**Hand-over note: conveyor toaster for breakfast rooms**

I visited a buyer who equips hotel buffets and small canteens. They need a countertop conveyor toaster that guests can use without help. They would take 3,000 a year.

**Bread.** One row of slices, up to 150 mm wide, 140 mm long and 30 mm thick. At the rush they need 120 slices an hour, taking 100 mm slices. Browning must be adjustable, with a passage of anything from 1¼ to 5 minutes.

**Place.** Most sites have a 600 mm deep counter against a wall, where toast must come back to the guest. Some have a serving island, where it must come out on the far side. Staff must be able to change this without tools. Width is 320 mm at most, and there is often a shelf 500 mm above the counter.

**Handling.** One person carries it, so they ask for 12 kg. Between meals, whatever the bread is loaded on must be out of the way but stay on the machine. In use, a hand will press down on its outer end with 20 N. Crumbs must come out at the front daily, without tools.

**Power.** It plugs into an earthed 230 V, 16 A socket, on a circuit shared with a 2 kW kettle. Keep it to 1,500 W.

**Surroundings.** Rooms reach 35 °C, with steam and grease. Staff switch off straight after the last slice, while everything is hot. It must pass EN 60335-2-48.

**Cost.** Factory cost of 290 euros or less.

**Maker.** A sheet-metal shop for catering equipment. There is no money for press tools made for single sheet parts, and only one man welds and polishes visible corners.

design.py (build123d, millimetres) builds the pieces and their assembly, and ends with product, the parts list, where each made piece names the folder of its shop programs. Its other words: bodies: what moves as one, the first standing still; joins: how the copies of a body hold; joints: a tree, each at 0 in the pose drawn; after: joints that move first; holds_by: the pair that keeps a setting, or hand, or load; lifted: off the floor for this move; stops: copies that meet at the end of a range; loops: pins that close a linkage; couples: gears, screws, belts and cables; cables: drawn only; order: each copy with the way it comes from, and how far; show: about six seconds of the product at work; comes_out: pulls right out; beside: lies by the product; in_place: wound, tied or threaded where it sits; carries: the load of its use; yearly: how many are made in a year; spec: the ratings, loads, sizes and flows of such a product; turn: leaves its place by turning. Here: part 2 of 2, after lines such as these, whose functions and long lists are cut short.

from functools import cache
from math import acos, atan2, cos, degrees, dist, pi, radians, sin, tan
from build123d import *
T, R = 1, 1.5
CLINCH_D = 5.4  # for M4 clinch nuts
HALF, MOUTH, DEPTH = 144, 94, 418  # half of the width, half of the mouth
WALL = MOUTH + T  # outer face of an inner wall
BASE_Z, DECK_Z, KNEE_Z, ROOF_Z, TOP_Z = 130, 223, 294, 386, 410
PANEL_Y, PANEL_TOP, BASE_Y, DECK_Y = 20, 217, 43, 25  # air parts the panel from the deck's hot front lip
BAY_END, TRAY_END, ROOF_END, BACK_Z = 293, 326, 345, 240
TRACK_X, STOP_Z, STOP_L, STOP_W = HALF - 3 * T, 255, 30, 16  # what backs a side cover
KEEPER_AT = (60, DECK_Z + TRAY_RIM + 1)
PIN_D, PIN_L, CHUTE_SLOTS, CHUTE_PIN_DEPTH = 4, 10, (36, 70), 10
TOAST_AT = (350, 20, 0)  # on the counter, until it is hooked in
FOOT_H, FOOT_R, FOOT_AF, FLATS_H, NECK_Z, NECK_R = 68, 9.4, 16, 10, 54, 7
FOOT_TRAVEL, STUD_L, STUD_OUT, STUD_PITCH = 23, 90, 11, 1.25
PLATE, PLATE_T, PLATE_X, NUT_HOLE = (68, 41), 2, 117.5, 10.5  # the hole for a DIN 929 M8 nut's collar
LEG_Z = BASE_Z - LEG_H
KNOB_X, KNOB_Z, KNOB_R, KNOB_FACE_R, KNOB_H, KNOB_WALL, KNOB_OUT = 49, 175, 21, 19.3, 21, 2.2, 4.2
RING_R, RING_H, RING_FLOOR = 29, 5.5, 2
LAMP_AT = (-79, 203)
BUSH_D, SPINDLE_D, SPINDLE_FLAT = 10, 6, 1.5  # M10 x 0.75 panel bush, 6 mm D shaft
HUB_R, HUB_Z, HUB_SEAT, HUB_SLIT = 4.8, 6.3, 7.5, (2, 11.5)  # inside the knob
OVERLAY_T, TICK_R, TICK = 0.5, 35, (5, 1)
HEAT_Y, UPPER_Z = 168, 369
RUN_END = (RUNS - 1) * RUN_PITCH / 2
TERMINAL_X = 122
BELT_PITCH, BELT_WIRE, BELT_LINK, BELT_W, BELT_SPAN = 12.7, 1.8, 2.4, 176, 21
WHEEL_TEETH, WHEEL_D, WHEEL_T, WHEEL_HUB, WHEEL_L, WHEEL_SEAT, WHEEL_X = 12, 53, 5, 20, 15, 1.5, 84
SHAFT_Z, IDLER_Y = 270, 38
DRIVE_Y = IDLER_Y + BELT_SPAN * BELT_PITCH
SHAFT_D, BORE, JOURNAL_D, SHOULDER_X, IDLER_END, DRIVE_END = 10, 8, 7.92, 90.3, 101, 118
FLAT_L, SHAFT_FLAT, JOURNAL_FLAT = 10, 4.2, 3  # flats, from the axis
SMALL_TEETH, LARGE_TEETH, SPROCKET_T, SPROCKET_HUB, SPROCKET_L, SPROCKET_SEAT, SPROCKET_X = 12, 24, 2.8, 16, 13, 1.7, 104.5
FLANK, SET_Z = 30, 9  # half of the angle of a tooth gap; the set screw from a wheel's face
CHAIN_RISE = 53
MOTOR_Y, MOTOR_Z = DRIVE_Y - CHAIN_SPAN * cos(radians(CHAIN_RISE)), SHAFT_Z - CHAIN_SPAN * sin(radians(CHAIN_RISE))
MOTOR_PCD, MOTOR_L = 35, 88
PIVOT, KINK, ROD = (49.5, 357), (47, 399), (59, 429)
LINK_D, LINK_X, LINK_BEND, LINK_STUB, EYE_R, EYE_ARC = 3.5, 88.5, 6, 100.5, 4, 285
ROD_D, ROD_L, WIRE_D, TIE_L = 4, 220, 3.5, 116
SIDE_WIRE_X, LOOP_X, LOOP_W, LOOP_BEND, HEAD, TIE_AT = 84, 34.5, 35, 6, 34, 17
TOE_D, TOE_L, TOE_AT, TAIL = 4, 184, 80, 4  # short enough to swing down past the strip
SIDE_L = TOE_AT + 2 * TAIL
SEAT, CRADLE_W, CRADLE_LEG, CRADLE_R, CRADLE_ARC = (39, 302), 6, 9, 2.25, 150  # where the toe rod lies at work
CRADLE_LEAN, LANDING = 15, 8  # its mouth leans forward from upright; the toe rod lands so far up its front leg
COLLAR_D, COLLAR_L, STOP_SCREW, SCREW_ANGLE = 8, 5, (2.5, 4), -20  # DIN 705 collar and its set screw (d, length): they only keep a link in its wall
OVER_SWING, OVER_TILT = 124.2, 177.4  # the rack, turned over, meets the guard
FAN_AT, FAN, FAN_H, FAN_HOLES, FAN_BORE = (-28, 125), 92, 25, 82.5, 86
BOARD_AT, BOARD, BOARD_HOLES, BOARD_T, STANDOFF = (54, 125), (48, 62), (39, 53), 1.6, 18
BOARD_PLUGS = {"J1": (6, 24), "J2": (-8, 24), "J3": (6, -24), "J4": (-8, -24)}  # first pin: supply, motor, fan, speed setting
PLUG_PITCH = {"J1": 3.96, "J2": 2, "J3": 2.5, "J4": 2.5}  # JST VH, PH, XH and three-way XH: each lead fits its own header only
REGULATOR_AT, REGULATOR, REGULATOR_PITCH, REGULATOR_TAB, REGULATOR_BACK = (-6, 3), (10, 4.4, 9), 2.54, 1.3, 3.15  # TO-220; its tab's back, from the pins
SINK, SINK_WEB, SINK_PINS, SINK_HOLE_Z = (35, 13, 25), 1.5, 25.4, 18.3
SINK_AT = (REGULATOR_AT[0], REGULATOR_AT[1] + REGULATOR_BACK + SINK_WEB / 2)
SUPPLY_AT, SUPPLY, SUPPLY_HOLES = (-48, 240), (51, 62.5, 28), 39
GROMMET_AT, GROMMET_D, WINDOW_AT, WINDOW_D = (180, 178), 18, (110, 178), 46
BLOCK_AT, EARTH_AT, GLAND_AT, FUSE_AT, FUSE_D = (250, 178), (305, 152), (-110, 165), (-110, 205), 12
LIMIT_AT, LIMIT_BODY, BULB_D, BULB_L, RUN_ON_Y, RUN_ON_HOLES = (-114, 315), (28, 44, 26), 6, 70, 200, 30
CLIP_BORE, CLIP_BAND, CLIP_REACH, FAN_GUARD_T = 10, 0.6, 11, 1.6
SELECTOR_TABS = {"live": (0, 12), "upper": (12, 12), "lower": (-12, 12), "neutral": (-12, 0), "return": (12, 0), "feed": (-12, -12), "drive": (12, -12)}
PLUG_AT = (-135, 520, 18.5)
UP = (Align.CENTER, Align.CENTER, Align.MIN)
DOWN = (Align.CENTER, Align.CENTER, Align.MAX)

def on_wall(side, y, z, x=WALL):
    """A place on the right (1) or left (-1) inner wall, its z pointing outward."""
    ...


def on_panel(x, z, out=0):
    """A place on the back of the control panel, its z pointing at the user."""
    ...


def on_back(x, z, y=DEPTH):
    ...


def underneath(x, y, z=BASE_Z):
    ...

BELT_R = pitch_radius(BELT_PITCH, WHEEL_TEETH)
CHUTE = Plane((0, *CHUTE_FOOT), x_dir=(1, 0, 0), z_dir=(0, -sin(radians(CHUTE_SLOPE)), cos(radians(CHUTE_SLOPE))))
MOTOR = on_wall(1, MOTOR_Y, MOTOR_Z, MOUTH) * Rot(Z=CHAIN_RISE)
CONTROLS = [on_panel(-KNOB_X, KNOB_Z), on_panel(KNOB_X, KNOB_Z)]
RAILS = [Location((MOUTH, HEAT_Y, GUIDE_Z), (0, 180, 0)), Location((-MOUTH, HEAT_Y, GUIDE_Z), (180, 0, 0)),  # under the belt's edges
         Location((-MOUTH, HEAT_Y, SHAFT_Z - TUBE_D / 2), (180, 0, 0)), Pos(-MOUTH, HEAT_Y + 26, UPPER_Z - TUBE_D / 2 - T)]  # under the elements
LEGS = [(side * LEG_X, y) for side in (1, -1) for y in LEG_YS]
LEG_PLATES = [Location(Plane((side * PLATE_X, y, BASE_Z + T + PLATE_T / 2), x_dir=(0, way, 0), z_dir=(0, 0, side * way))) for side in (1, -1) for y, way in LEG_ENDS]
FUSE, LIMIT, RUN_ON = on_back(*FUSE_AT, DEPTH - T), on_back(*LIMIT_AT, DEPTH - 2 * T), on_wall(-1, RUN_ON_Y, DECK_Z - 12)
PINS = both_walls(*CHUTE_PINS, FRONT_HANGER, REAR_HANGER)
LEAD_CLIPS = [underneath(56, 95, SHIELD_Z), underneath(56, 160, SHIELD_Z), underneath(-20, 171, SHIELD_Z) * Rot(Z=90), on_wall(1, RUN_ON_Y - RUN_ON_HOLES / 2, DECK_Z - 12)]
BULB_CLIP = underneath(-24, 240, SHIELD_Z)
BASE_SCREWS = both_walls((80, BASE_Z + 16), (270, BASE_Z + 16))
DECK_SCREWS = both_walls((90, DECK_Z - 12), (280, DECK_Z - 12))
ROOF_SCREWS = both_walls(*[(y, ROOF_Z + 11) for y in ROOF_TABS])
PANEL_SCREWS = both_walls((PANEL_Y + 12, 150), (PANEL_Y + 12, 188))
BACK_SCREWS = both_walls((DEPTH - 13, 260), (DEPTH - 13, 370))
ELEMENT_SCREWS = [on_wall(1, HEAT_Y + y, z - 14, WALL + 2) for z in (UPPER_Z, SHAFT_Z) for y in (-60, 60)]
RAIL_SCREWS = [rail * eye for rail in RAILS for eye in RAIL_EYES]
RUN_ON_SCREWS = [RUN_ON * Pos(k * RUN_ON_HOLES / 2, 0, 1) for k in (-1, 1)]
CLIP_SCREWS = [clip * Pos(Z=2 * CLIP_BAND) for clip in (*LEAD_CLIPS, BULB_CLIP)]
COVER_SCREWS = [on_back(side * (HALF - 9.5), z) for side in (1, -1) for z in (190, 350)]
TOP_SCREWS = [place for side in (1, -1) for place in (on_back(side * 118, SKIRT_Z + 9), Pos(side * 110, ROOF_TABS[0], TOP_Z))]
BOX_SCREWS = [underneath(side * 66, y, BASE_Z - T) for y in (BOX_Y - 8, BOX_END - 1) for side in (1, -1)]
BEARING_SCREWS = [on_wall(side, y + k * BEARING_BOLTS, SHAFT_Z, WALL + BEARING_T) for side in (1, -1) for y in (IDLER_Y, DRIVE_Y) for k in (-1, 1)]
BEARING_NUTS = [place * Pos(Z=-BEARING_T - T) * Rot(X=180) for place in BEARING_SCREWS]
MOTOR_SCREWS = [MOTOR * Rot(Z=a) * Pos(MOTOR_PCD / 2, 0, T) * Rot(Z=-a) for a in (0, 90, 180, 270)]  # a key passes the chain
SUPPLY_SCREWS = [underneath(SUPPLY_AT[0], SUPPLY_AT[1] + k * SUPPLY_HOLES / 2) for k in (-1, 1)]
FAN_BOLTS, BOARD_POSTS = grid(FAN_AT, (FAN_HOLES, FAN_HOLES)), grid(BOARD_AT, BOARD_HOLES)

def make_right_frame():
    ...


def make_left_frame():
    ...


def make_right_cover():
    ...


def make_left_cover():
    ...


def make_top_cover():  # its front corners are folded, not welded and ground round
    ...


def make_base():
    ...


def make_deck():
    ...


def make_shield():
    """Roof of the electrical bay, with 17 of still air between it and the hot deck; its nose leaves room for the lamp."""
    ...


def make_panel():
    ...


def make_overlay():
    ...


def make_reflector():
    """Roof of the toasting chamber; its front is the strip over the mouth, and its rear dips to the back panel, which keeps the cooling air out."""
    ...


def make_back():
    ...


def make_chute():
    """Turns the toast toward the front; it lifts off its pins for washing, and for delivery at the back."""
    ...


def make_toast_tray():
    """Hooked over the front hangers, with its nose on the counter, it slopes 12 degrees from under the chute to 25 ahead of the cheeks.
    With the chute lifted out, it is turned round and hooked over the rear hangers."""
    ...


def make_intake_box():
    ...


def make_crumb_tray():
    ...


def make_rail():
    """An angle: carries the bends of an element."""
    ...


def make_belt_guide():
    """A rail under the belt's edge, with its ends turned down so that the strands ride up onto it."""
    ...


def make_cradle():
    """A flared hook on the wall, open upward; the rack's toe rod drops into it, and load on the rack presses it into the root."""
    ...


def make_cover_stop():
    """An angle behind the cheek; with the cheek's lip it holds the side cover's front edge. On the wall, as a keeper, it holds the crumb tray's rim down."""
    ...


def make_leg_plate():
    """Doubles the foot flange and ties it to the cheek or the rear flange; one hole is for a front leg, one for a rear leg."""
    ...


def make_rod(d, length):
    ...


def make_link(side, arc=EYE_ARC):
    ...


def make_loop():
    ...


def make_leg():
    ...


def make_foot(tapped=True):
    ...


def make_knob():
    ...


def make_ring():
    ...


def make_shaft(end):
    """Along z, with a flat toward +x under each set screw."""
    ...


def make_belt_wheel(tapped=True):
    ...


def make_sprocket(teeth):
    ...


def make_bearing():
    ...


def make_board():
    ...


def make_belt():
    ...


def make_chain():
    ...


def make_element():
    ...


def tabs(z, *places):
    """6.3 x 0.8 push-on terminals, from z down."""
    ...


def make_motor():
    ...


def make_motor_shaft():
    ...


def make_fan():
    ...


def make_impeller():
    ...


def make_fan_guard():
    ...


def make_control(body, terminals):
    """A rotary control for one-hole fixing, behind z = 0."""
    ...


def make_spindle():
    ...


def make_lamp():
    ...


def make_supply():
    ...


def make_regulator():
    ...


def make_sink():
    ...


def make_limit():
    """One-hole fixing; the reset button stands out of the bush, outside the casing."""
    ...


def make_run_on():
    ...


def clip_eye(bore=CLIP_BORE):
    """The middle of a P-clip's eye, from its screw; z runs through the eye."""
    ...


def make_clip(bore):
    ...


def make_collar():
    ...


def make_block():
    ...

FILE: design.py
def make_fuse_holder():
    with BuildPart() as holder:
        add(make_round(0, (FUSE_D, -24, 0), (FUSE_D + 4, 0, 3), (FUSE_D, 3, 11)))
        tabs(-24, (0, -3.5), (0, 3.5))
    return holder.part


def make_grommet():
    with BuildPart() as grommet:
        Cylinder(GROMMET_D / 2 + 1, T + 5)
        Cylinder(GROMMET_D, T, mode=Mode.SUBTRACT)
        Cylinder(GROMMET_D / 2, T)
        Cylinder(GROMMET_D / 2 - 3, T + 5, mode=Mode.SUBTRACT)
    return grommet.part

def make_plug():
    """CEE 7/7: pins of 4.8 at 19 centres."""
    with BuildPart() as plug:
        Cone(6, 16, 26, align=UP)
        with Locations((0, 0, 26)):
            Cylinder(PLUG_AT[2], 18, align=UP)
        with Locations((-9.5, 0, 44), (9.5, 0, 44)):
            Cylinder(2.4, 19, align=UP)
    return plug.part


def make_screw(d, length, head, high):
    with BuildPart() as screw:
        Cylinder(head / 2, high, align=UP)
        fillet(screw.edges().sort_by(Axis.Z)[-1], high / 2)
        Cylinder(d / 2, length, align=DOWN)
        with Locations((0, 0, high)):
            for angle in (0, 90):
                Box(d, d / 5, high / 2, rotation=(0, 0, angle), align=DOWN, mode=Mode.SUBTRACT)
    return screw.part


def make_nut(d, flats, high, collar=0):
    with BuildPart() as nut:
        with BuildSketch():
            RegularPolygon(flats / 2, 6, major_radius=False)
        extrude(amount=high)
        if collar:
            Cylinder(collar / 2, 0.9, align=DOWN)
        Cylinder(d / 2, 2 * high, mode=Mode.SUBTRACT)
    return nut.part


def make_round(bore, *steps):
    """Stacked rounds (d, from z, to z), with a hole through if bore isn't 0."""
    with BuildPart() as stack:
        for d, z0, z1 in steps:
            with Locations((0, 0, z0)):
                Cylinder(d / 2, z1 - z0, align=UP)
        if bore:
            Cylinder(bore / 2, 100, mode=Mode.SUBTRACT)
    return stack.part


# The rack's wires lie under the long rod and over the toe rod, which rests on the top cover.
UNDER_ROD = (ROD_D + WIRE_D) / 2 - 0.045  # the welds set down a little
TOE_DROP = 2 * UNDER_ROD + (TOE_D - ROD_D) / 2
TOE_R = dist((0, 0), (TOE_AT, TOE_DROP))
TOE_DIP = 90 - degrees(acos((ROD[1] - TOP_Z - TOE_D / 2) / TOE_R))
RACK = Pos(0, *ROD) * Rot(X=degrees(atan2(TOE_DROP, TOE_AT)) - TOE_DIP)
LINK_L, LINK_ANGLE = dist(PIVOT, ROD), degrees(atan2(ROD[1] - PIVOT[1], ROD[0] - PIVOT[0]))
CRADLE = Pos(0, *SEAT) * Rot(X=CRADLE_LEAN - CRADLE_ARC / 2) * Pos(Z=-CRADLE_R - T)
COLLARS = [on_wall(side, *PIVOT, WALL + 0.3 + COLLAR_L / 2) * Rot(Z=side * SCREW_ANGLE) for side in (1, -1)]


def rack_pose(y, z):
    """The swing of the links and the tilt of the rack that bring the toe rod to this place."""
    reach = dist(PIVOT, (y, z))
    swing = degrees(atan2(z - PIVOT[1], y - PIVOT[0]) - acos((LINK_L**2 + reach**2 - TOE_R**2) / (2 * LINK_L * reach))) + 360 - LINK_ANGLE
    return swing, LINK_ANGLE + TOE_DIP - 180 - degrees(acos((LINK_L**2 + TOE_R**2 - reach**2) / (2 * LINK_L * TOE_R)))


# Pulled forward, the toe rod slides off the top cover, swings down onto the cradles' front legs and slides into their roots.
# Links, rack and walls are then a triangle: the links pull, the rack pushes, and the pivots carry no torque.
ENTRY_SWING, ENTRY_TILT = rack_pose(*tuple((CRADLE * Pos(0, -LANDING, T + CRADLE_R)).position)[1:])
WORK_SWING, WORK_TILT = rack_pose(*SEAT)
# Behind its cradles, the toe rod comes down on the belt, and the rack sinks until the ends of the long rod lie on the sloping cheeks.
LOW_SWING, LOW_TILT = rack_pose(IDLER_Y + BELT_PITCH, SHAFT_Z + BELT_R + (BELT_LINK + TOE_D) / 2)

if __name__ == "__main__":
    tapping, long_tapping, m4x8, m3x6 = make_screw(4.2, 6.5, 8, 3.4), make_screw(4.2, 9.5, 8, 3.4), make_screw(4, 8, 8, 3.1), make_screw(3, 6, 5.6, 2.4)
    button_head, washer, hub_ring = make_screw(4, 8, 7.6, 2.2), make_round(4.3, (9, 0, 0.8)), make_round(9.25, (10.2, 0.5, 4.5))
    leg_plate, cover_stop, earth_ring, earth_nut = make_leg_plate(), make_cover_stop(), make_round(4.3, (9, 0, 1)), make_nut(4, 7, 3.2)
    clinch, set_screw, panel_nut = make_round(4, (7.9, 0, 2), (CLINCH_D, -0.9, 0)), make_round(0, (4, -5, 0)), make_nut(BUSH_D, 16, 5)
    rail, cradle, bearing, wheel, element = make_rail(), make_cradle(), make_bearing(), make_belt_wheel(), make_element()
    leg, foot, knob, ring, spindle, loop = make_leg(), make_foot(), make_knob(), make_ring(), make_spindle(), make_loop()
    side_wire, grommet, collar, stop_screw = make_rod(WIRE_D, SIDE_L), make_grommet(), make_collar(), make_round(0, (STOP_SCREW[0], -STOP_SCREW[1], 0))
    guide, lead_clip, pin = make_belt_guide(), make_clip(CLIP_BORE), make_round(0, (PIN_D, -PIN_L, 0), (PIN_D + 1.5, 0, 0.5))
    weld_nut, stud, standoff, fan_screw = make_nut(8, 14, 6.5, NUT_HOLE - 0.1), make_round(0, (8, -STUD_L, 0)), make_round(3, (4.2, 0, STANDOFF)), make_screw(4, 30, 8, 3.1)
    idler, drive = on_wall(1, IDLER_Y, SHAFT_Z, 0), on_wall(1, DRIVE_Y, SHAFT_Z, 0)
    wheels = [shaft * Rot(X=turn) * Pos(Z=-WHEEL_X) for shaft in (idler, drive) for turn in (0, 180)]
    small, large = MOTOR * Pos(Z=SPROCKET_X - MOUTH), drive * Pos(Z=SPROCKET_X)
    board_z = BASE_Z + STANDOFF
    regulator, sink = (Pos(*BOARD_AT, board_z + BOARD_T) * Pos(*point) for point in (REGULATOR_AT, SINK_AT))
    assembly = Compound(children=[
        make_right_frame(),  # Right frame-1
        make_left_frame(),  # Left frame-1
        make_right_cover(),  # Right cover-1
        make_left_cover(),  # Left cover-1
        make_top_cover(),  # Top cover-1
        make_base(),  # Base-1
        make_deck(),  # Deck-1
        make_shield(),  # Heat shield-1
        make_panel(),  # Control panel-1
        on_panel(0, KNOB_Z, T) * make_overlay(),  # Overlay-1
        make_reflector(),  # Reflector-1
        make_back(),  # Back panel-1
        make_chute(),  # Chute-1
        Pos(*TOAST_AT) * make_toast_tray(),  # Toast tray-1
        *[place * pin for place in PINS],  # Hanger pin
        make_intake_box(),  # Intake box-1
        make_crumb_tray(),  # Crumb tray-1
        *[Location(Plane((side * MOUTH, *KEEPER_AT), x_dir=(0, 0, 1), z_dir=(-side, 0, 0))) * cover_stop for side in (1, -1)],  # Tray keeper
        *[place * guide for place in RAILS[:2]],  # Belt guide
        *[place * rail for place in RAILS[2:]],  # Rail
        *[Pos(X=side * (MOUTH - CRADLE_W / 2)) * CRADLE * cradle for side in (1, -1)],  # Cradle
        *[Pos(x, y, LEG_Z) * leg for x, y in LEGS],  # Leg
        *[Pos(x, y, 0) * foot for x, y in LEGS],  # Foot
        *[Pos(x, y, BASE_Z + STUD_OUT) * stud for x, y in LEGS],  # Leg stud
        *[Pos(x, y, BASE_Z + T + PLATE_T) * weld_nut for x, y in LEGS],  # Weld nut
        *[Pos(0, HEAT_Y, z) * element for z in (UPPER_Z, SHAFT_Z)],  # Element
        *[on_wall(side, y, SHAFT_Z) * bearing for side in (1, -1) for y in (IDLER_Y, DRIVE_Y)],  # Bearing
        idler * make_shaft(IDLER_END),  # Idler shaft-1
        drive * make_shaft(DRIVE_END),  # Drive shaft-1
        *[place * wheel for place in wheels],  # Belt wheel
        idler * make_belt(),  # Wire belt-1
        MOTOR * make_motor(),  # Gearmotor-1
        MOTOR * make_motor_shaft(),  # Motor shaft-1
        small * make_sprocket(SMALL_TEETH),  # Motor sprocket-1
        large * make_sprocket(LARGE_TEETH),  # Drive sprocket-1
        small * Pos(Z=SPROCKET_T / 2) * make_chain(),  # Chain-1
        *[place * Location((SHAFT_FLAT + 5, 0, SET_Z), (0, 90, 0)) * set_screw for place in wheels],  # Set screw, thread lock

        *[place * Location((JOURNAL_FLAT + 5, 0, SET_Z), (0, 90, 0)) * set_screw for place in (small, large)],  # Set screw, thread lock
        RACK * make_rod(ROD_D, ROD_L),  # Long rod-1
        RACK * Pos(0, -TIE_AT, -ROD_D / 2 + WIRE_D / 2) * make_rod(WIRE_D, TIE_L),  # Short rod-1
        RACK * Pos(0, TOE_AT, -TOE_DROP) * make_rod(TOE_D, TOE_L),  # Toe rod-1
        *[RACK * Pos(k * LOOP_X, 0, -UNDER_ROD) * loop for k in (1, -1)],  # Rack loop
        *[RACK * Location((k * SIDE_WIRE_X, TOE_AT / 2, -UNDER_ROD), (0, 0, 90 * k)) * side_wire for k in (1, -1)],  # Side wire

        Pos(LINK_X, *PIVOT) * make_link(1),  # Right link-1
        Pos(-LINK_X, *PIVOT) * make_link(-1),  # Left link-1
        *[place * collar for place in COLLARS],  # Link collar
        *[place * Location((LINK_D / 2 + STOP_SCREW[1], 0, 0), (0, 90, 0)) * stop_screw for place in COLLARS],  # Stop screw, thread lock
        *[Location(Plane((side * TRACK_X, T, STOP_Z), x_dir=(-side, 0, 0), z_dir=(0, 1, 0))) * cover_stop for side in (1, -1)],  # Cover stop
        *[place * leg_plate for place in LEG_PLATES],  # Leg plate
        CONTROLS[0] * make_control((24, 24, 12), [(-5, -6), (5, -6)]),  # Potentiometer-1
        CONTROLS[0] * spindle,  # Potentiometer spindle-1
        CONTROLS[1] * make_control((38, 38, 28), SELECTOR_TABS.values()),  # Selector switch-1
        CONTROLS[1] * spindle,  # Selector spindle-1
        *[place * Pos(Z=T + OVERLAY_T) * ring for place in CONTROLS],  # Knob ring
        *[place * Pos(Z=KNOB_OUT) * knob for place in CONTROLS],  # Knob
        *[place * Pos(Z=KNOB_OUT + HUB_Z) * hub_ring for place in CONTROLS],  # Hub ring
        *[place * Pos(Z=T + OVERLAY_T + RING_FLOOR) * panel_nut for place in CONTROLS],  # Panel nut
        on_panel(*LAMP_AT, -5) * panel_nut,  # Panel nut-3
        LIMIT * Pos(Z=T) * panel_nut,  # Panel nut-4
        on_panel(*LAMP_AT, T + OVERLAY_T) * make_lamp(),  # Pilot lamp-1
        Pos(*FAN_AT, BASE_Z + T) * make_fan(),  # Fan-1
        Pos(*FAN_AT, BASE_Z + T) * make_impeller(),  # Fan impeller-1
        Pos(*FAN_AT, BASE_Z + T + FAN_H) * make_fan_guard(),  # Fan guard-1
        Pos(*SUPPLY_AT, BASE_Z + T) * make_supply(),  # Power supply-1
        Pos(*BOARD_AT, board_z) * make_board(),  # Speed board-1
        regulator * make_regulator(),  # Regulator-1
        sink * make_sink(),  # Heat sink-1
        sink * Location((0, -SINK_WEB / 2 - REGULATOR_TAB, SINK_HOLE_Z), (90, 0, 0)) * m3x6,  # Sink screw-1
        sink * Location((0, SINK_WEB / 2, SINK_HOLE_Z), (-90, 0, 0)) * make_nut(3, 5.5, 2.4),  # Sink nut-1
        LIMIT * make_limit(),  # Limit switch-1
        BULB_CLIP * clip_eye(BULB_D) * Cylinder(BULB_D / 2, BULB_L),  # Limit phial-1
        BULB_CLIP * make_clip(BULB_D),  # Phial clip-1
        RUN_ON * make_run_on(),  # Run-on thermostat-1
        *[place * lead_clip for place in LEAD_CLIPS],  # Lead clip
        on_wall(-1, *BLOCK_AT) * make_block(),  # Terminal block-1
        on_wall(-1, *BLOCK_AT, WALL + 15) * make_screw(4, 20, 8, 3.1),  # Block screw-1
        on_wall(-1, *EARTH_AT, MOUTH) * make_round(0, (4, 0, 12)),  # Earth stud-1
        *[on_wall(-1, *EARTH_AT, WALL + x) * earth_ring for x in (0, 4.7)],  # Earth ring terminal
        on_wall(-1, *EARTH_AT, WALL + 1) * make_round(4.3, (8, 0, 0.5)),  # Toothed washer-1
        *[on_wall(-1, *EARTH_AT, WALL + x) * earth_nut for x in (1.5, 5.7)],  # Earth nut
        *[on_wall(side, *GROMMET_AT, WALL - T / 2) * grommet for side in (1, -1)],  # Grommet
        on_back(*GLAND_AT, DEPTH - T) * make_round(7.5, (16, -8, 0), (21, 0, 3.5), (15.2, 3.5, 5.5), (21, 5.5, 25)),  # Cord gland-1
        on_back(*GLAND_AT, DEPTH - 2 * T - 5) * make_nut(16, 20, 5),  # Gland nut-1
        FUSE * make_fuse_holder(),  # Fuse holder-1
        FUSE * Pos(Z=-T - 4) * make_nut(FUSE_D, 15, 4),  # Fuse holder nut-1
        Location(PLUG_AT, (-90, 0, 0)) * make_plug(),  # Plug-1
        *[place * tapping for place in BASE_SCREWS],  # Base screw
        *[place * tapping for place in DECK_SCREWS],  # Deck screw
        *[place * tapping for place in ROOF_SCREWS],  # Reflector screw
        *[place * tapping for place in PANEL_SCREWS],  # Panel screw
        *[place * tapping for place in BACK_SCREWS],  # Back screw
        *[place * long_tapping for place in ELEMENT_SCREWS],  # Element screw
        *[place * tapping for place in RUN_ON_SCREWS],  # Wall screw
        *[place * tapping for place in CLIP_SCREWS],  # Clip screw
        *[place * tapping for place in RAIL_SCREWS],  # Rail screw
        *[place * tapping for place in COVER_SCREWS + TOP_SCREWS],  # Cover screw
        *[place * tapping for place in BOX_SCREWS],  # Box screw
        *[place * washer for place in BEARING_SCREWS + MOTOR_SCREWS],  # Washer
        *[place * Pos(Z=0.8) * m4x8 for place in BEARING_SCREWS],  # Bearing screw
        *[place * Pos(Z=0.8) * button_head for place in MOTOR_SCREWS],  # Motor screw, thread lock
        *[place * clinch for place in BEARING_NUTS],  # Clinch nut
        on_wall(-1, *BLOCK_AT, MOUTH) * Rot(X=180) * clinch,  # Clinch nut-9
        *[underneath(*p) * clinch for p in FAN_BOLTS],  # Clinch nut
        *[Pos(*p, BASE_Z + T + FAN_H + FAN_GUARD_T) * fan_screw for p in FAN_BOLTS],  # Fan screw, thread lock
        *[Pos(*p, BASE_Z) * standoff for p in BOARD_POSTS],  # Standoff
        *[Pos(*p, board_z + BOARD_T) * m3x6 for p in BOARD_POSTS],  # Board screw
        *[place * m3x6 for place in SUPPLY_SCREWS],  # Supply screw
    ])


def named(piece, *numbers):
    return [f"{piece}-{n}" for n in numbers]


def made(material, finish, *pieces, **more):
    return {piece: {"folder": piece.lower().replace(" ", "_"), "material": material, "finish": finish, **more} for piece in pieces}


def bought(name, *pieces, **more):
    return {piece: {"bought": name, **more} for piece in pieces}


def thread(male, d, pitch, z0, z1, x=0, y=0):
    return {"male": male, "d": d, "pitch": pitch, "from": [x, y, z0], "to": [x, y, z1]}


def put(copies, way=None, travel=30):
    return {"put": copies.split(", ") if isinstance(copies, str) else copies, **({"from": way, "travel": travel} if way else {})}


def lead(colour, *points, d=2.4):
    return {"d": d, "finish": colour if " " in colour else f"{colour} rubber", "through": [["frame", list(p)] for p in points]}


def at(place, *point):
    return tuple((place * Pos(*point)).position)


def through_wall(side, dy, dz):
    """From the side bay through its grommet into the electrical bay."""
    return [(side * (MOUTH + x), GROMMET_AT[0] + dy, GROMMET_AT[1] + dz) for x in (14, 0, -14)]


def board_pin(plug, pin):
    """Down onto a pin of the speed board."""
    x, y = BOARD_AT[0] + BOARD_PLUGS[plug][0] + pin * PLUG_PITCH[plug], BOARD_AT[1] + BOARD_PLUGS[plug][1]
    return [(x, y, BASE_Z + STANDOFF + z) for z in (24, 12, BOARD_T)]


def supply_pin(pin):
    """Up from the supply's strip: live, neutral, earth, minus, plus."""
    return [(SUPPLY_AT[0] + 8 * (pin - 2), SUPPLY_AT[1] - SUPPLY[1] / 2 - 7, BASE_Z + T + z) for z in (16, 32)]


def selector_pin(name):
    return [at(CONTROLS[1], *SELECTOR_TABS[name], z) for z in (-36, -50)]


def limit_pin(j, k):
    """j: 1 in, -1 out; k: 1 live, -1 neutral."""
    return [at(LIMIT, 7 * k, 14 * j, -LIMIT_BODY[2] - z) for z in (8, 22)]


def clipped(strand, *clips):
    """Through these lead clips, as one strand of the seven in the bundle."""
    return [at(LEAD_CLIPS[n] * clip_eye() * Rot(Z=60 * strand), 2.6 * bool(strand), 0, 0) for n in clips]


def element_pin(z, k):
    return [(TERMINAL_X + x, HEAT_Y + k * RUN_END, z - dz) for x, dz in ((0, 0), (7, 1), (13, 12))]


def block_pin(j, k):
    """j: 1 the cord's side; k: 1 live, -1 neutral."""
    return [(-WALL - 8, BLOCK_AT[0] + j * y, BLOCK_AT[1] + 10 * k) for y in (11, 22)]


RIGHT, LEFT, FRONT, REAR, ABOVE, BELOW = [1, 0, 0], [-1, 0, 0], [0, -1, 0], [0, 1, 0], [0, 0, 1], [0, 0, -1]
CHAINWARD = [0, cos(radians(CHAIN_RISE)), sin(radians(CHAIN_RISE))]
SET_SCREW, MOTOR_SCREW, FAN_SCREW, LINK_SCREW = (f"{kind} screw, thread lock" for kind in ("Set", "Motor", "Fan", "Stop"))  # a 230 C grade
RACK_WIRES = named("Rack loop", 1, 2) + named("Side wire", 1, 2)
BRAID = "white glass braid"  # nickel wire, wherever it is hot
CORD_END = (GLAND_AT[0], 345, GLAND_AT[1])
LAMP, BULB = on_panel(*LAMP_AT, T + OVERLAY_T), BULB_CLIP * clip_eye(BULB_D)
A2 = {"finish": "stainless steel", "material": "stainless steel 304"}
HARD = {"finish": "stainless steel", "material": "stainless steel 420"}  # hardened, to bite into 304
BUSH_THREAD = [thread(True, BUSH_D, 0.75, 0, 9.5)]

product = {
    "name": "Conveyor toaster",
    "yearly": 3000,
    "pieces": {
        **made("stainless steel 304", "brushed stainless steel", "Right frame", "Left frame", "Base", "Deck", "Control panel",
               "Reflector", "Back panel", "Chute", "Crumb tray", "Toast tray", "Heat shield", "Rail", "Belt guide", "Cradle", "Cover stop", "Leg plate"),
        **made("aluminium 5754", "aluminium", "Right cover", "Left cover", "Top cover", "Intake box"),  # bare, so that their screws earth them
        **made("stainless steel 304", "brushed stainless steel", "Tray keeper", folder="cover_stop"),
        **made("stainless steel 304", "polished stainless steel", "Long rod", "Short rod", "Toe rod", "Rack loop", "Side wire"),
        **made("stainless steel 304", "polished stainless steel", "Right link", "Left link", set=True),
        **made("stainless steel 303", "stainless steel", "Idler shaft", "Drive shaft"),
        **made("sintered stainless steel", "stainless steel", "Belt wheel"),
        **made("sintered bronze", "bronze", "Bearing"),  # soaked in food-grade PFPE oil for the heat
        **made("free-cutting steel 11SMnPb30", "zinc steel", "Motor sprocket", "Drive sprocket"),
        **made("PA6-GF30", "black plastic", "Leg"),
        **made("PA6-GF30", "black plastic", "Foot", threads=[thread(False, 8, STUD_PITCH, NECK_Z - 3, FOOT_H)]),
        **made("ABS", "#66718f plastic", "Knob"),
        **made("ABS", "chrome", "Knob ring"),
        **made("PET", "white plastic", "Overlay"),
        **made("FR4", "green plastic", "Speed board"),
        **bought("tubular heating element 230 V 650 W, 8 mm sheath, flanged", "Element", finish="#e0301e paint", material="stainless steel", grams=330),
        **bought("stainless wire conveyor belt, 12.7 pitch, 1.8 wire, 176 wide, 54 strands", "Wire belt", finish="stainless steel", material="stainless steel", grams=240),
        **bought("roller chain ANSI 25, 56 links", "Chain", finish="blackened steel", material="steel", grams=50),
        **bought("gear motor 24 V DC 3 W, 5 rpm, 1.5 Nm, suppressed, 8 mm D shaft", "Gearmotor", finish="zinc steel", grams=380,
                 threads=[thread(False, 4, 0.7, 0, -9, p.position.X, p.position.Y) for p in PolarLocations(MOTOR_PCD / 2, 4)]),
        **bought("gear motor 24 V DC 3 W, 5 rpm, 1.5 Nm, suppressed, 8 mm D shaft", "Motor shaft", finish="steel", grams=15),
        **bought("axial fan 92 x 92 x 25, 24 V 2 W", "Fan", "Fan impeller", finish="black plastic", grams=45),
        **bought("enclosed power supply 230 V to 24 V 15 W, fused", "Power supply", finish="aluminium", grams=130,
                 threads=[thread(False, 3, 0.5, 0, 6, 0, k * SUPPLY_HOLES / 2) for k in (-1, 1)]),
        **bought("potentiometer 5k linear, 24 mm, 6 mm D shaft", "Potentiometer", finish="zinc steel", grams=18, threads=BUSH_THREAD),
        **bought("potentiometer 5k linear, 24 mm, 6 mm D shaft", "Potentiometer spindle", finish="steel", grams=5),
        **bought("rotary switch 250 V 16 A, 3 poles, 4 positions with detents, T150", "Selector switch", finish="black plastic", grams=45, threads=BUSH_THREAD),
        **bought("rotary switch 250 V 16 A, 3 poles, 4 positions with detents, T150", "Selector spindle", finish="steel", grams=5),
        **bought("neon indicator lamp 230 V 0.3 W, green, 10 mm", "Pilot lamp", finish="#2f9e5b plastic", grams=5, threads=[thread(True, BUSH_D, 0.75, 0, -12)]),
        **bought("thermal cut-out 250 V 16 A, 2 poles, 100 C, manual reset, with capillary and phial", "Limit switch", finish="zinc steel", grams=55, threads=BUSH_THREAD),
        **bought("copper phial 6 x 70, on the limiter's capillary", "Limit phial", finish="copper", material="copper", grams=8),
        **bought("disc thermostat 250 V 10 A, ceramic, closes at 66 C, opens at 50 C", "Run-on thermostat", finish="white ceramic", grams=12),
        **bought("voltage regulator LM317, TO-220", "Regulator", finish="black plastic", grams=2),
        **bought("extruded heat sink for TO-220, 35 x 13 x 25, 14 K/W, with two solder pins", "Heat sink", finish="black anodised aluminium", material="aluminium 6063-T6", grams=13),
        **bought("wire guard for a 92 mm fan", "Fan guard", finish="chrome", material="steel", grams=25),
        **bought("stainless P-clip 10 mm, lined with silicone", "Lead clip", **A2),
        **bought("stainless P-clip 6 mm", "Phial clip", **A2),
        **bought(f"self-clinching pin {PIN_D} x {PIN_L}", "Hanger pin", **HARD),
        **bought("panel fuse holder 250 V 10 A with fuse 5 x 20 T8A H", "Fuse holder", finish="black plastic", grams=8, threads=[thread(True, FUSE_D, 1, 0, -10)]),
        **bought("lock nut M12 x 1 for a fuse holder", "Fuse holder nut", finish="black plastic", material="PA6-GF30 V0", grams=1, threads=[thread(False, FUSE_D, 1, 0, 4)]),
        **bought("porcelain terminal block, 2 poles, 250 V 16 A", "Terminal block", finish="white ceramic", material="porcelain", grams=25),
        **bought("ring terminal M4", "Earth ring terminal", finish="brass", material="brass"),
        **bought("toothed lock washer DIN 6797 M4", "Toothed washer", finish="zinc steel", material="spring steel"),
        **bought("shaft collar DIN 705 A, 3.5 x 8 x 5, stainless", "Link collar", **A2,
                 threads=[{"male": False, "d": STOP_SCREW[0], "pitch": 0.45, "from": [COLLAR_D / 2, 0, 0], "to": [LINK_D / 2, 0, 0]}]),
        **bought("ISO4026 M2.5x4", LINK_SCREW, **A2),
        **bought("compression ring clip for a 9.3 mm knob hub", "Hub ring", finish="blackened steel", material="spring steel"),
        **bought("silicone grommet for an 18 mm hole", "Grommet", finish="black rubber", material="silicone", grams=2),
        **bought("mains plug CEE 7/7 250 V 16 A, on 3 x 1.0 rubber cord", "Plug", finish="black plastic", grams=45),
        **bought("GLAND M16", "Cord gland"),
        **bought("gland lock nut M16 x 1.5", "Gland nut", finish="brass", material="brass", grams=6, threads=[thread(False, 16, 1.5, 0, 5)]),
        **bought("weld nut DIN 929 M8, stainless", "Weld nut", finish="stainless steel", material="stainless steel 304", grams=6, threads=[thread(False, 8, STUD_PITCH, -0.9, 6.5)]),
        **bought(f"ROD M8x{STUD_L}", "Leg stud"),
        **bought("TAPPING 4.2x6.5", "Base screw", "Deck screw", "Reflector screw", "Panel screw", "Back screw", "Wall screw", "Clip screw", "Rail screw", "Cover screw", "Box screw", **HARD),
        **bought("TAPPING 4.2x9.5", "Element screw", **HARD),
        **bought("ISO7045 M4x8", "Bearing screw", **A2),
        **bought("ISO7089 M4", "Washer", **A2),
        **bought("ISO7380 M4x8", MOTOR_SCREW),
        **bought("ISO7045 M4x20", "Block screw"),
        **bought("ISO7045 M4x30", FAN_SCREW),
        **bought("ISO7045 M3x6", "Board screw", "Supply screw", "Sink screw"),
        **bought("ISO4032 M3", "Sink nut"),
        **bought("ISO4026 M4x5", SET_SCREW, **HARD),
        **bought("ISO4035 M10x0.75", "Panel nut"),
        **bought("ISO4032 M4", "Earth nut"),
        **bought("CLINCH M4", "Clinch nut", **HARD),
        **bought("STUD M4x12", "Earth stud", **HARD),
        **bought(f"STANDOFF M3x{STANDOFF}", "Standoff", **HARD),
    },
    "bodies": {
        "frame": [],
        "tray": ["Crumb tray-1"],
        "motor": ["Motor shaft-1", "Motor sprocket-1", *named(SET_SCREW, 5)],
        "drive": ["Drive shaft-1", "Drive sprocket-1", *named("Belt wheel", 3, 4), *named(SET_SCREW, 3, 4, 6)],
        "idler": ["Idler shaft-1", *named("Belt wheel", 1, 2), *named(SET_SCREW, 1, 2)],
        "impeller": ["Fan impeller-1"],
        "speed knob": ["Potentiometer spindle-1", "Knob-1", "Hub ring-1"],
        "heat knob": ["Selector spindle-1", "Knob-2", "Hub ring-2"],
        "right link": ["Right link-1", "Link collar-1", *named(LINK_SCREW, 1)],
        "left link": ["Left link-1", "Link collar-2", *named(LINK_SCREW, 2)],
        **{f"foot {n}": [f"Foot-{n}"] for n in (1, 2, 3, 4)},
        "rack": ["Long rod-1", "Short rod-1", "Toe rod-1", *RACK_WIRES],
    },

    "joins": [
        *[[wire_, rod, "weld"] for wire_ in RACK_WIRES for rod in ("Long rod-1", "Toe rod-1")],  # resistance welded at the crossings
        *[[wire_, "Short rod-1", "weld"] for wire_ in RACK_WIRES[:2]],
        ["Cradle-1", "Right frame-1", "weld"], ["Cradle-2", "Left frame-1", "weld"],  # TIG
        *[[f"{angle}-{n}", frame, "weld"] for angle in ("Cover stop", "Tray keeper") for n, frame in ((1, "Right frame-1"), (2, "Left frame-1"))],  # spot welded
        *[[f"Hanger pin-{n}", "Right frame-1" if n < 5 else "Left frame-1", "press"] for n in range(1, 9)],
        *[["Chute-1", pin_, "rests"] for pin_ in named("Hanger pin", 1, 2, 5, 6)],
        *[[f"Weld nut-{n}", f"Leg plate-{n}", "weld"] for n in (1, 2, 3, 4)],  # projection welded
        *[[f"Leg plate-{n}", "Right frame-1" if n < 3 else "Left frame-1", "weld"] for n in (1, 2, 3, 4)],  # spot welded to the foot flange, TIG along its end, before the cheek is brushed
        *[[f"Clinch nut-{n}", "Right frame-1" if n < 5 else "Left frame-1" if n < 10 else "Base-1", "press"] for n in range(1, 14)],
        *[[f"Standoff-{n}", "Base-1", "press"] for n in (1, 2, 3, 4)],
        *[[f"Leg-{n}", f"Leg stud-{n}", "overmould"] for n in (1, 2, 3, 4)],
        ["Earth stud-1", "Left frame-1", "press"],
        ["Phial clip-1", "Limit phial-1", "clamp"],
        ["Regulator-1", "Speed board-1", "solder"], ["Heat sink-1", "Speed board-1", "solder"],  # by their pins
        ["Overlay-1", "Control panel-1", "glue"],
        ["Knob-1", "Potentiometer spindle-1", "press"], ["Knob-2", "Selector spindle-1", "press"],
        ["Hub ring-1", "Knob-1", "clamp"], ["Hub ring-2", "Knob-2", "clamp"],
    ],

    "joints": [  # the idler's bearings and the motor also slide in slots until their screws are tight, to set belt and chain
        {"name": "tray", "type": "slide", "on": "frame", "moves": "tray", "at": [0, TRAY_END / 2, DECK_Z], "axis": FRONT, "range": [0, TRAY_END], "comes_out": True},
        {"name": "motor", "type": "hinge", "on": "frame", "moves": "motor", "at": [MOUTH, MOTOR_Y, MOTOR_Z], "axis": LEFT},
        {"name": "drive", "type": "hinge", "on": "frame", "moves": "drive", "at": [0, DRIVE_Y, SHAFT_Z], "axis": LEFT},
        {"name": "idler", "type": "hinge", "on": "frame", "moves": "idler", "at": [0, IDLER_Y, SHAFT_Z], "axis": LEFT},
        {"name": "fan", "type": "hinge", "on": "frame", "moves": "impeller", "at": [*FAN_AT, BASE_Z + FAN_H], "axis": ABOVE},
        {"name": "speed", "type": "hinge", "on": "frame", "moves": "speed knob", "at": [-KNOB_X, PANEL_Y, KNOB_Z], "axis": REAR, "range": [-150, 150],
         "holds_by": ["Potentiometer-1", "Potentiometer spindle-1"]},
        {"name": "heat", "type": "hinge", "on": "frame", "moves": "heat knob", "at": [KNOB_X, PANEL_Y, KNOB_Z], "axis": REAR, "range": [-180, 90],  # off, upper, both, lower
         "holds_by": ["Selector switch-1", "Selector spindle-1"]},
        {"name": "swing", "type": "hinge", "on": "frame", "moves": "right link", "at": [WALL, *PIVOT], "axis": RIGHT, "range": [0, OVER_SWING], "holds_by": "hand"},
        {"name": "left swing", "type": "hinge", "on": "frame", "moves": "left link", "at": [-WALL, *PIVOT], "axis": RIGHT, "range": [0, OVER_SWING]},
        {"name": "tilt", "type": "hinge", "on": "right link", "moves": "rack", "at": [LINK_X, *ROD], "axis": RIGHT, "range": [LOW_TILT, OVER_TILT], "after": {"swing": LOW_SWING}, "holds_by": "hand"},
        *[{"name": f"foot {n}", "type": "screw", "on": "frame", "moves": f"foot {n}", "at": [x, y, FOOT_H], "axis": ABOVE, "pitch": STUD_PITCH,
           "range": [360 * mm / STUD_PITCH for mm in (-20, FOOT_TRAVEL)], "comes_out": True, "lifted": True} for n, (x, y) in enumerate(LEGS, 1)],  # run in, the toaster is 387 high
    ],
    "loops": [{"between": ["left link", "rack"], "at": [-LINK_X, *ROD], "axis": RIGHT}],
    "stops": [
        {"joint": "tray", "at": 0, "between": ["Crumb tray-1", "Deck-1"]},
        {"joint": "swing", "at": 0, "between": ["Toe rod-1", "Top cover-1"]},  # parked, the toe rod rests by friction; if it slips, the links lean on the cover's brow
        # At work, the toe rod in its cradles stops both swing and tilt; these two are met only with the rack out of them
        {"joint": "swing", "at": OVER_SWING, "between": ["Rack loop-1", "Crumb tray-1"]},
        {"joint": "tilt", "at": LOW_TILT, "between": ["Toe rod-1", "Wire belt-1"]},
        *[{"joint": f"foot {n}", "at": 360 * FOOT_TRAVEL / STUD_PITCH, "between": [f"Foot-{n}", f"Leg-{n}"]} for n in (1, 2, 3, 4)],
    ],
    "couples": [
        {"follows": "drive", "drive": "motor", "between": ["Drive sprocket-1", "Motor sprocket-1"], "belt": "Chain-1", "ratio": SMALL_TEETH / LARGE_TEETH},
        {"follows": "idler", "drive": "drive", "between": ["Belt wheel-1", "Belt wheel-3"], "belt": "Wire belt-1", "ratio": 1},
        {"follows": "idler", "drive": "drive", "between": ["Belt wheel-2", "Belt wheel-4"], "belt": "Wire belt-1", "ratio": 1},
    ],
    "cables": [
        lead("black", PLUG_AT, (-126, 494, 29), (-99, 470, 50), (-81, 456, 76), (-79, 456, 105), (-100, 466, 150), (GLAND_AT[0], DEPTH + 30, GLAND_AT[1]),
             (GLAND_AT[0], DEPTH, GLAND_AT[1]), (GLAND_AT[0], DEPTH - 20, GLAND_AT[1]), CORD_END, d=7.5),
        lead("brown", CORD_END, (-116, 352, 190), at(FUSE, 0, 3.5, -46), at(FUSE, 0, 3.5, -32)),
        lead("brown", at(FUSE, 0, -3.5, -32), at(FUSE, 0, -3.5, -50), *block_pin(1, 1)[::-1]),
        lead("blue", CORD_END, *block_pin(1, -1)[::-1]),
        # Earth, with slack so that it is the last core to pull tight
        lead("green", CORD_END, (-128, 330, 160), (-132, 300, 150), (-120, 325, 142), (-104, 322, 148), (-WALL - 1.5, EARTH_AT[0] + 4.5, EARTH_AT[1])),
        lead("green", (-WALL - 5.2, EARTH_AT[0] - 4.5, EARTH_AT[1]), (-108, 280, 150), (-120, 195, 156), *through_wall(-1, -3, 0), (-56, 180, 174), *supply_pin(2)[::-1]),
        # Heat: block, cut-out, selector, elements; cut-out and selector break both poles, and every tab takes an insulated receptacle
        lead(BRAID, *block_pin(-1, 1), (-118, 235, 215), (-116, 330, 290), *limit_pin(1, 1)[::-1]),
        lead(BRAID, *block_pin(-1, -1), (-126, 232, 205), (-126, 330, 290), *limit_pin(1, -1)[::-1]),
        lead(BRAID, *limit_pin(-1, 1), (-122, 300, 290), (-122, 190, 198), *through_wall(-1, 0, 3), *clipped(1, 2, 1, 0), *selector_pin("live")[::-1]),
        lead(BRAID, *limit_pin(-1, -1), (-130, 300, 290), (-128, 190, 196), *through_wall(-1, 2.6, 1.5), *clipped(2, 2, 1, 0), *selector_pin("neutral")[::-1]),
        lead(BRAID, *selector_pin("upper"), *clipped(0, 0, 1), (60, 180, 188), *through_wall(1, -2, 2)[::-1], (112, 176, 192), *clipped(1, 3), (116, 160, 240), (134, 100, 330), *element_pin(UPPER_Z, -1)[::-1]),
        lead(BRAID, *selector_pin("lower"), *clipped(5, 0, 1), (60, 180, 184), *through_wall(1, -2, -2)[::-1], (116, 173, 190), *clipped(3, 3), (112, 160, 230), *element_pin(SHAFT_Z, -1)[::-1]),
        lead(BRAID, *selector_pin("return"), *clipped(6, 0, 1), (60, 184, 186), *through_wall(1, 2, 0)[::-1], (114, 180, 191), *clipped(5, 3), (114, 186, 232), *element_pin(SHAFT_Z, 1)[::-1]),
        lead(BRAID, *element_pin(UPPER_Z, 1), (135, 266, 310), (132, 261, 277), element_pin(SHAFT_Z, 1)[0]),
        # The cut-out's capillary: its phial under the heat shield reads about 60 C at work, and trips if the fan fails
        lead("bright copper", at(LIMIT, 0, 0, -LIMIT_BODY[2]), (-114, 360, 312), (-134, 290, 270), (-132, 186, 184), *through_wall(-1, 0, 0), (-45, 186, 196), at(BULB, 0, 0, -BULB_L / 2), d=1.2),
        # Supply and lamp are live in every heating position, also if the cut-out trips; at off, the thermostat keeps belt and fan running until the deck is cool
        lead(BRAID, *block_pin(-1, 1), (-112, 214, 182), at(RUN_ON, 0, 26, 11), at(RUN_ON, 0, 16, 11)),
        lead(BRAID, *block_pin(-1, 1), (-118, 205, 180), *through_wall(-1, 2.6, -1.5), *clipped(3, 2, 1, 0), *selector_pin("feed")[::-1]),
        lead(BRAID, *selector_pin("drive"), *clipped(4, 0, 1, 2), (-52, 188, 186), *supply_pin(0)[::-1]),
        lead(BRAID, at(RUN_ON, 0, -16, 11), at(RUN_ON, -4, -28, 14), (-120, 176, 215), *through_wall(-1, -2.6, 1.5), *supply_pin(0)[::-1]),
        lead("blue", *supply_pin(1), *through_wall(-1, 0, -3)[::-1], (-116, 205, 166), *block_pin(-1, -1)[::-1]),
        lead("brown", *supply_pin(0), (-74, 170, 190), (-82, 90, 192), at(LAMP, 0, -2.5, -42), at(LAMP, 0, -2.5, -32), d=1.6),
        lead("blue", *supply_pin(1), (-70, 170, 193), (-80, 90, 196), at(LAMP, 0, 2.5, -44), at(LAMP, 0, 2.5, -32), d=1.6),
        # 24 V
        *[lead(colour, *supply_pin(4 - pin), (10, 180 + 2 * pin, 168), *board_pin("J1", pin), d=1.8) for pin, colour in enumerate(("red", "black"))],
        *[lead(colour, *ends, d=1.4) for pin, colour in enumerate(("red", "black")) for ends in (
            [at(MOTOR, 0, 20 * pin - 10, -MOTOR_L - 8), at(MOTOR, 0, 20 * pin - 10, -MOTOR_L - 16), (-6, 200 + 4 * pin, 190), (40, 180, 172 + 2 * pin), *board_pin("J2", pin)],
            [(FAN_AT[0] + FAN / 2, FAN_AT[1] - 30 - 2 * pin, BASE_Z + 22), (32, 96 - 2 * pin, 160), *board_pin("J3", pin)],
            [at(CONTROLS[0], 10 * pin - 5, -6, -20), at(CONTROLS[0], 10 * pin - 5, -6, -34), (10, 82 + 2 * pin, 170), *board_pin("J4", pin)])],
    ],
    "order": [
        *[{"group": f"plate {n}", "steps": [put(f"Leg plate-{n}"), put(f"Weld nut-{n}", ABOVE)]} for n in (1, 2, 3, 4)],
        *[{"group": f"knob {n}", "steps": [put(f"Knob-{n}"), put(f"Hub ring-{n}", REAR)]} for n in (1, 2)],
        *[{"group": f"collar {n}", "steps": [put(f"Link collar-{n}"), put(named(LINK_SCREW, n), [0, cos(radians(SCREW_ANGLE)), sin(radians(SCREW_ANGLE))], 15)]} for n in (1, 2)],
        {"group": "sink", "steps": [put("Heat sink-1"), put("Regulator-1", FRONT), put("Sink screw-1", FRONT), put("Sink nut-1", REAR)]},  # with thermal paste
        {"group": "board", "steps": [put("Speed board-1"), put("@sink", ABOVE)]},
        {"group": "right side", "steps": [
            put("Right frame-1"), put("Cradle-1, Tray keeper-1", LEFT), put("Cover stop-1", REAR), *[{"put": [f"@plate {n}"], "path": [[0, 0, 25], [0, way * 15, 0], [60, 0, 0]]} for n, way in ((1, 1), (2, -1))],
            put(named("Clinch nut", 1, 2, 3, 4), LEFT), {"put": named("Hanger pin", 1, 2, 3, 4), "path": [[15, 0, 0], [0, 0, 20], [50, 0, 0]]},
            put("Belt guide-1", LEFT), put(named("Rail screw", 1, 2), RIGHT), put("Grommet-1", RIGHT),
            put(named("Bearing", 1, 2), RIGHT), put(named("Washer", 1, 2, 3, 4), RIGHT), put(named("Bearing screw", 1, 2, 3, 4), RIGHT),
            put("Gearmotor-1, Motor shaft-1", LEFT), put(named("Washer", 9, 10, 11, 12), RIGHT), put(named(MOTOR_SCREW, 1, 2, 3, 4), RIGHT)]},
        {"group": "left side", "steps": [
            put("Left frame-1"), put("Cradle-2, Tray keeper-2", RIGHT), put("Cover stop-2", REAR), *[{"put": [f"@plate {n}"], "path": [[0, 0, 25], [0, way * 15, 0], [-60, 0, 0]]} for n, way in ((3, 1), (4, -1))],
            put(named("Clinch nut", 5, 6, 7, 8, 9), RIGHT), put("Earth stud-1", RIGHT), {"put": named("Hanger pin", 5, 6, 7, 8), "path": [[-15, 0, 0], [0, 0, 20], [-50, 0, 0]]},
            put("Belt guide-2, Rail-1, Rail-2", RIGHT), put(named("Rail screw", *range(3, 9)), LEFT), put("Grommet-2", LEFT),
            put("Terminal block-1, Run-on thermostat-1, Earth ring terminal-1", LEFT), put("Toothed washer-1", LEFT), put(["Block screw-1", "Earth nut-1", *named("Wall screw", 1, 2)], LEFT),
            put("Earth ring terminal-2", LEFT), put("Earth nut-2", LEFT), put("Cord gland-1, Fuse holder-1", REAR, 40), put("Gland nut-1, Fuse holder nut-1", FRONT, 40),
            put("Limit switch-1", FRONT), put("Panel nut-4", REAR)]},
        {"group": "shield", "steps": [
            put("Heat shield-1"), put(named("Lead clip", 1, 2, 3), BELOW), put(named("Clip screw", 1, 2, 3), BELOW)]},
        {"group": "base", "steps": [
            put("Base-1"), put(named("Clinch nut", 10, 11, 12, 13) + named("Standoff", 1, 2, 3, 4), BELOW),
            put("Fan-1, Fan impeller-1", ABOVE), put("Fan guard-1, Power supply-1", ABOVE), put("@board", ABOVE),
            put(named(FAN_SCREW, 1, 2, 3, 4) + named("Board screw", 1, 2, 3, 4), ABOVE, 40), put(named("Supply screw", 1, 2), BELOW)]},
        {"group": "idler", "steps": [put("Idler shaft-1"), put("Belt wheel-1", LEFT, 60), put("Belt wheel-2", RIGHT, 60), put(named(SET_SCREW, 1, 2), REAR)]},
        {"group": "drive", "steps": [put("Drive shaft-1"), put("Belt wheel-3", LEFT, 60), put("Belt wheel-4", RIGHT, 80), put(named(SET_SCREW, 3, 4), REAR)]},
        {"group": "panel", "steps": [
            put("Control panel-1"), put("Overlay-1", FRONT), put("Potentiometer-1, Potentiometer spindle-1", REAR), put("Selector switch-1, Selector spindle-1", REAR),
            put(named("Knob ring", 1, 2) + ["Pilot lamp-1"], FRONT, 40), put(named("Panel nut", 1, 2), FRONT), put("Panel nut-3", REAR, 40)]},
        {"group": "rack", "steps": [put("Toe rod-1"), put(RACK_WIRES, ABOVE), put("Long rod-1, Short rod-1", ABOVE)]},
        *[{"group": f"leg {n}", "steps": [put(f"Leg stud-{n}"), put(f"Leg-{n}", BELOW, 100), put(f"Foot-{n}", BELOW)]} for n in (1, 2, 3, 4)],  # the leg is moulded over its stud, not pushed on
        put("@right side"),
        put("Deck-1", LEFT, 200), put("@shield", FRONT, TRAY_END), put(named("Deck screw", 1, 2), RIGHT),  # the shield slides in between the deck's flanges
        put("Lead clip-4", RIGHT), put("Clip screw-4", RIGHT),
        put("Reflector-1", LEFT), put("Back panel-1", REAR),
        put(named("Reflector screw", 1, 2) + named("Back screw", 1, 2), RIGHT),
        put("@idler", LEFT, 210), put("@drive", LEFT, 230), {"put": ["Wire belt-1"], "in_place": "threaded"},
        put("@left side", LEFT),
        put(named("Deck screw", 3, 4) + named("Reflector screw", 3, 4) + named("Back screw", 3, 4), LEFT),
        # Cut-out, capillary and phial are one sealed unit: the phial goes in through the left grommet, and is clipped from below before the base shuts the bay
        {"put": ["Limit phial-1"], "turn": {"at": list(BULB.position), "axis": ABOVE, "angle": 90},
         "path": [[-10, 0, GROMMET_AT[1] - BULB.position.Z], [0, GROMMET_AT[0] - BULB.position.Y, 0], [-HALF, 0, 0]]},
        {"put": ["Phial clip-1"], "path": [[0, BULB_L / 2 + 6, 0], [0, 0, -100]]}, put("Clip screw-5", BELOW),
        put("@base", BELOW, 100), put(named("Base screw", 1, 2), RIGHT), put(named("Base screw", 3, 4), LEFT),
        put(named("Bearing", 3, 4), LEFT), put(named("Washer", 5, 6, 7, 8), LEFT), put(named("Bearing screw", 5, 6, 7, 8), LEFT),
        put(named("Element", 1, 2), RIGHT, 230), put(named("Element screw", 1, 2, 3, 4), RIGHT),
        put("Motor sprocket-1, Drive sprocket-1", RIGHT), put(named(SET_SCREW, 5), CHAINWARD, 10), put(named(SET_SCREW, 6), REAR, 10), {"put": ["Chain-1"], "in_place": "threaded"},
        put("@panel", FRONT, 60), put(named("Panel screw", 1, 2), RIGHT), put(named("Panel screw", 3, 4), LEFT),
        put("Intake box-1", BELOW), put(named("Box screw", 1, 2, 3, 4), BELOW),
        put("Top cover-1", ABOVE), put(named("Cover screw", 5, 7), REAR), put(named("Cover screw", 6, 8), ABOVE), put("@rack", ABOVE),
        *[{"put": [link], "turn": {"at": [side * WALL, *ROD], "axis": REAR, "angle": side * 6.5}, "path": [[side * 1.3, 3.2, 11.5], [0, -90, 0]]}
          for link, side in (("Right link-1", 1), ("Left link-1", -1))],
        *[{"put": [f"@collar {n}"], "path": [[side * 15, 0, 0], [0, 30, 0], [side * 50, 0, 0]]} for n, side in ((1, 1), (2, -1))],
        # A side cover is lifted under the top cover's skirt and pushed forward onto its tabs
        *[{"put": [cover], "path": [[0, 12, 0], [0, 0, -21], [side * 30, 0, 0]]} for cover, side in (("Right cover-1", 1), ("Left cover-1", -1))], put(named("Cover screw", 1, 2, 3, 4), REAR),
        *[put(f"@leg {n}", BELOW) for n in (1, 2, 3, 4)],
        put("@knob 1", FRONT), put("@knob 2", FRONT), put("Crumb tray-1", FRONT, TRAY_END), put("Plug-1", REAR),
        {"put": ["Chute-1"], "path": [list(CHUTE.z_dir * 11), list(CHUTE.y_dir * -140)]}, put("Toast tray-1", ABOVE),
    ],
    "show": [
        {"move": {"swing": 60, "tilt": -40, "heat": -180}, "seconds": 0.9}, {"move": {"swing": ENTRY_SWING, "tilt": -55}, "seconds": 0.5}, {"move": {"tilt": ENTRY_TILT}, "seconds": 0.6},
        {"move": {"swing": WORK_SWING, "tilt": WORK_TILT}, "seconds": 0.3},
        {"move": {"heat": 0}, "seconds": 0.6}, {"light": True, "seconds": 0.3}, {"move": {"speed": 120}, "seconds": 0.5},
        {"move": {"motor": 720, "fan": 3600}, "seconds": 2.5, "steady": True},
    ],
    "beside": ["Toast tray-1"],
    "carries": [{"on": ["Wire belt-1"], "newtons": 3}],
    "spec": {
        "size": [2 * HALF, None, None], "volts": 230, "watts": 1340, "hot": {"Element-1": 700, "Element-2": 700},
        "work": [{"drive": "motor", "by": "motor", "out": "drive", "travel": 360 * SMALL_TEETH / LARGE_TEETH, "newtons": 500, "rated": 1500}],
    },
}
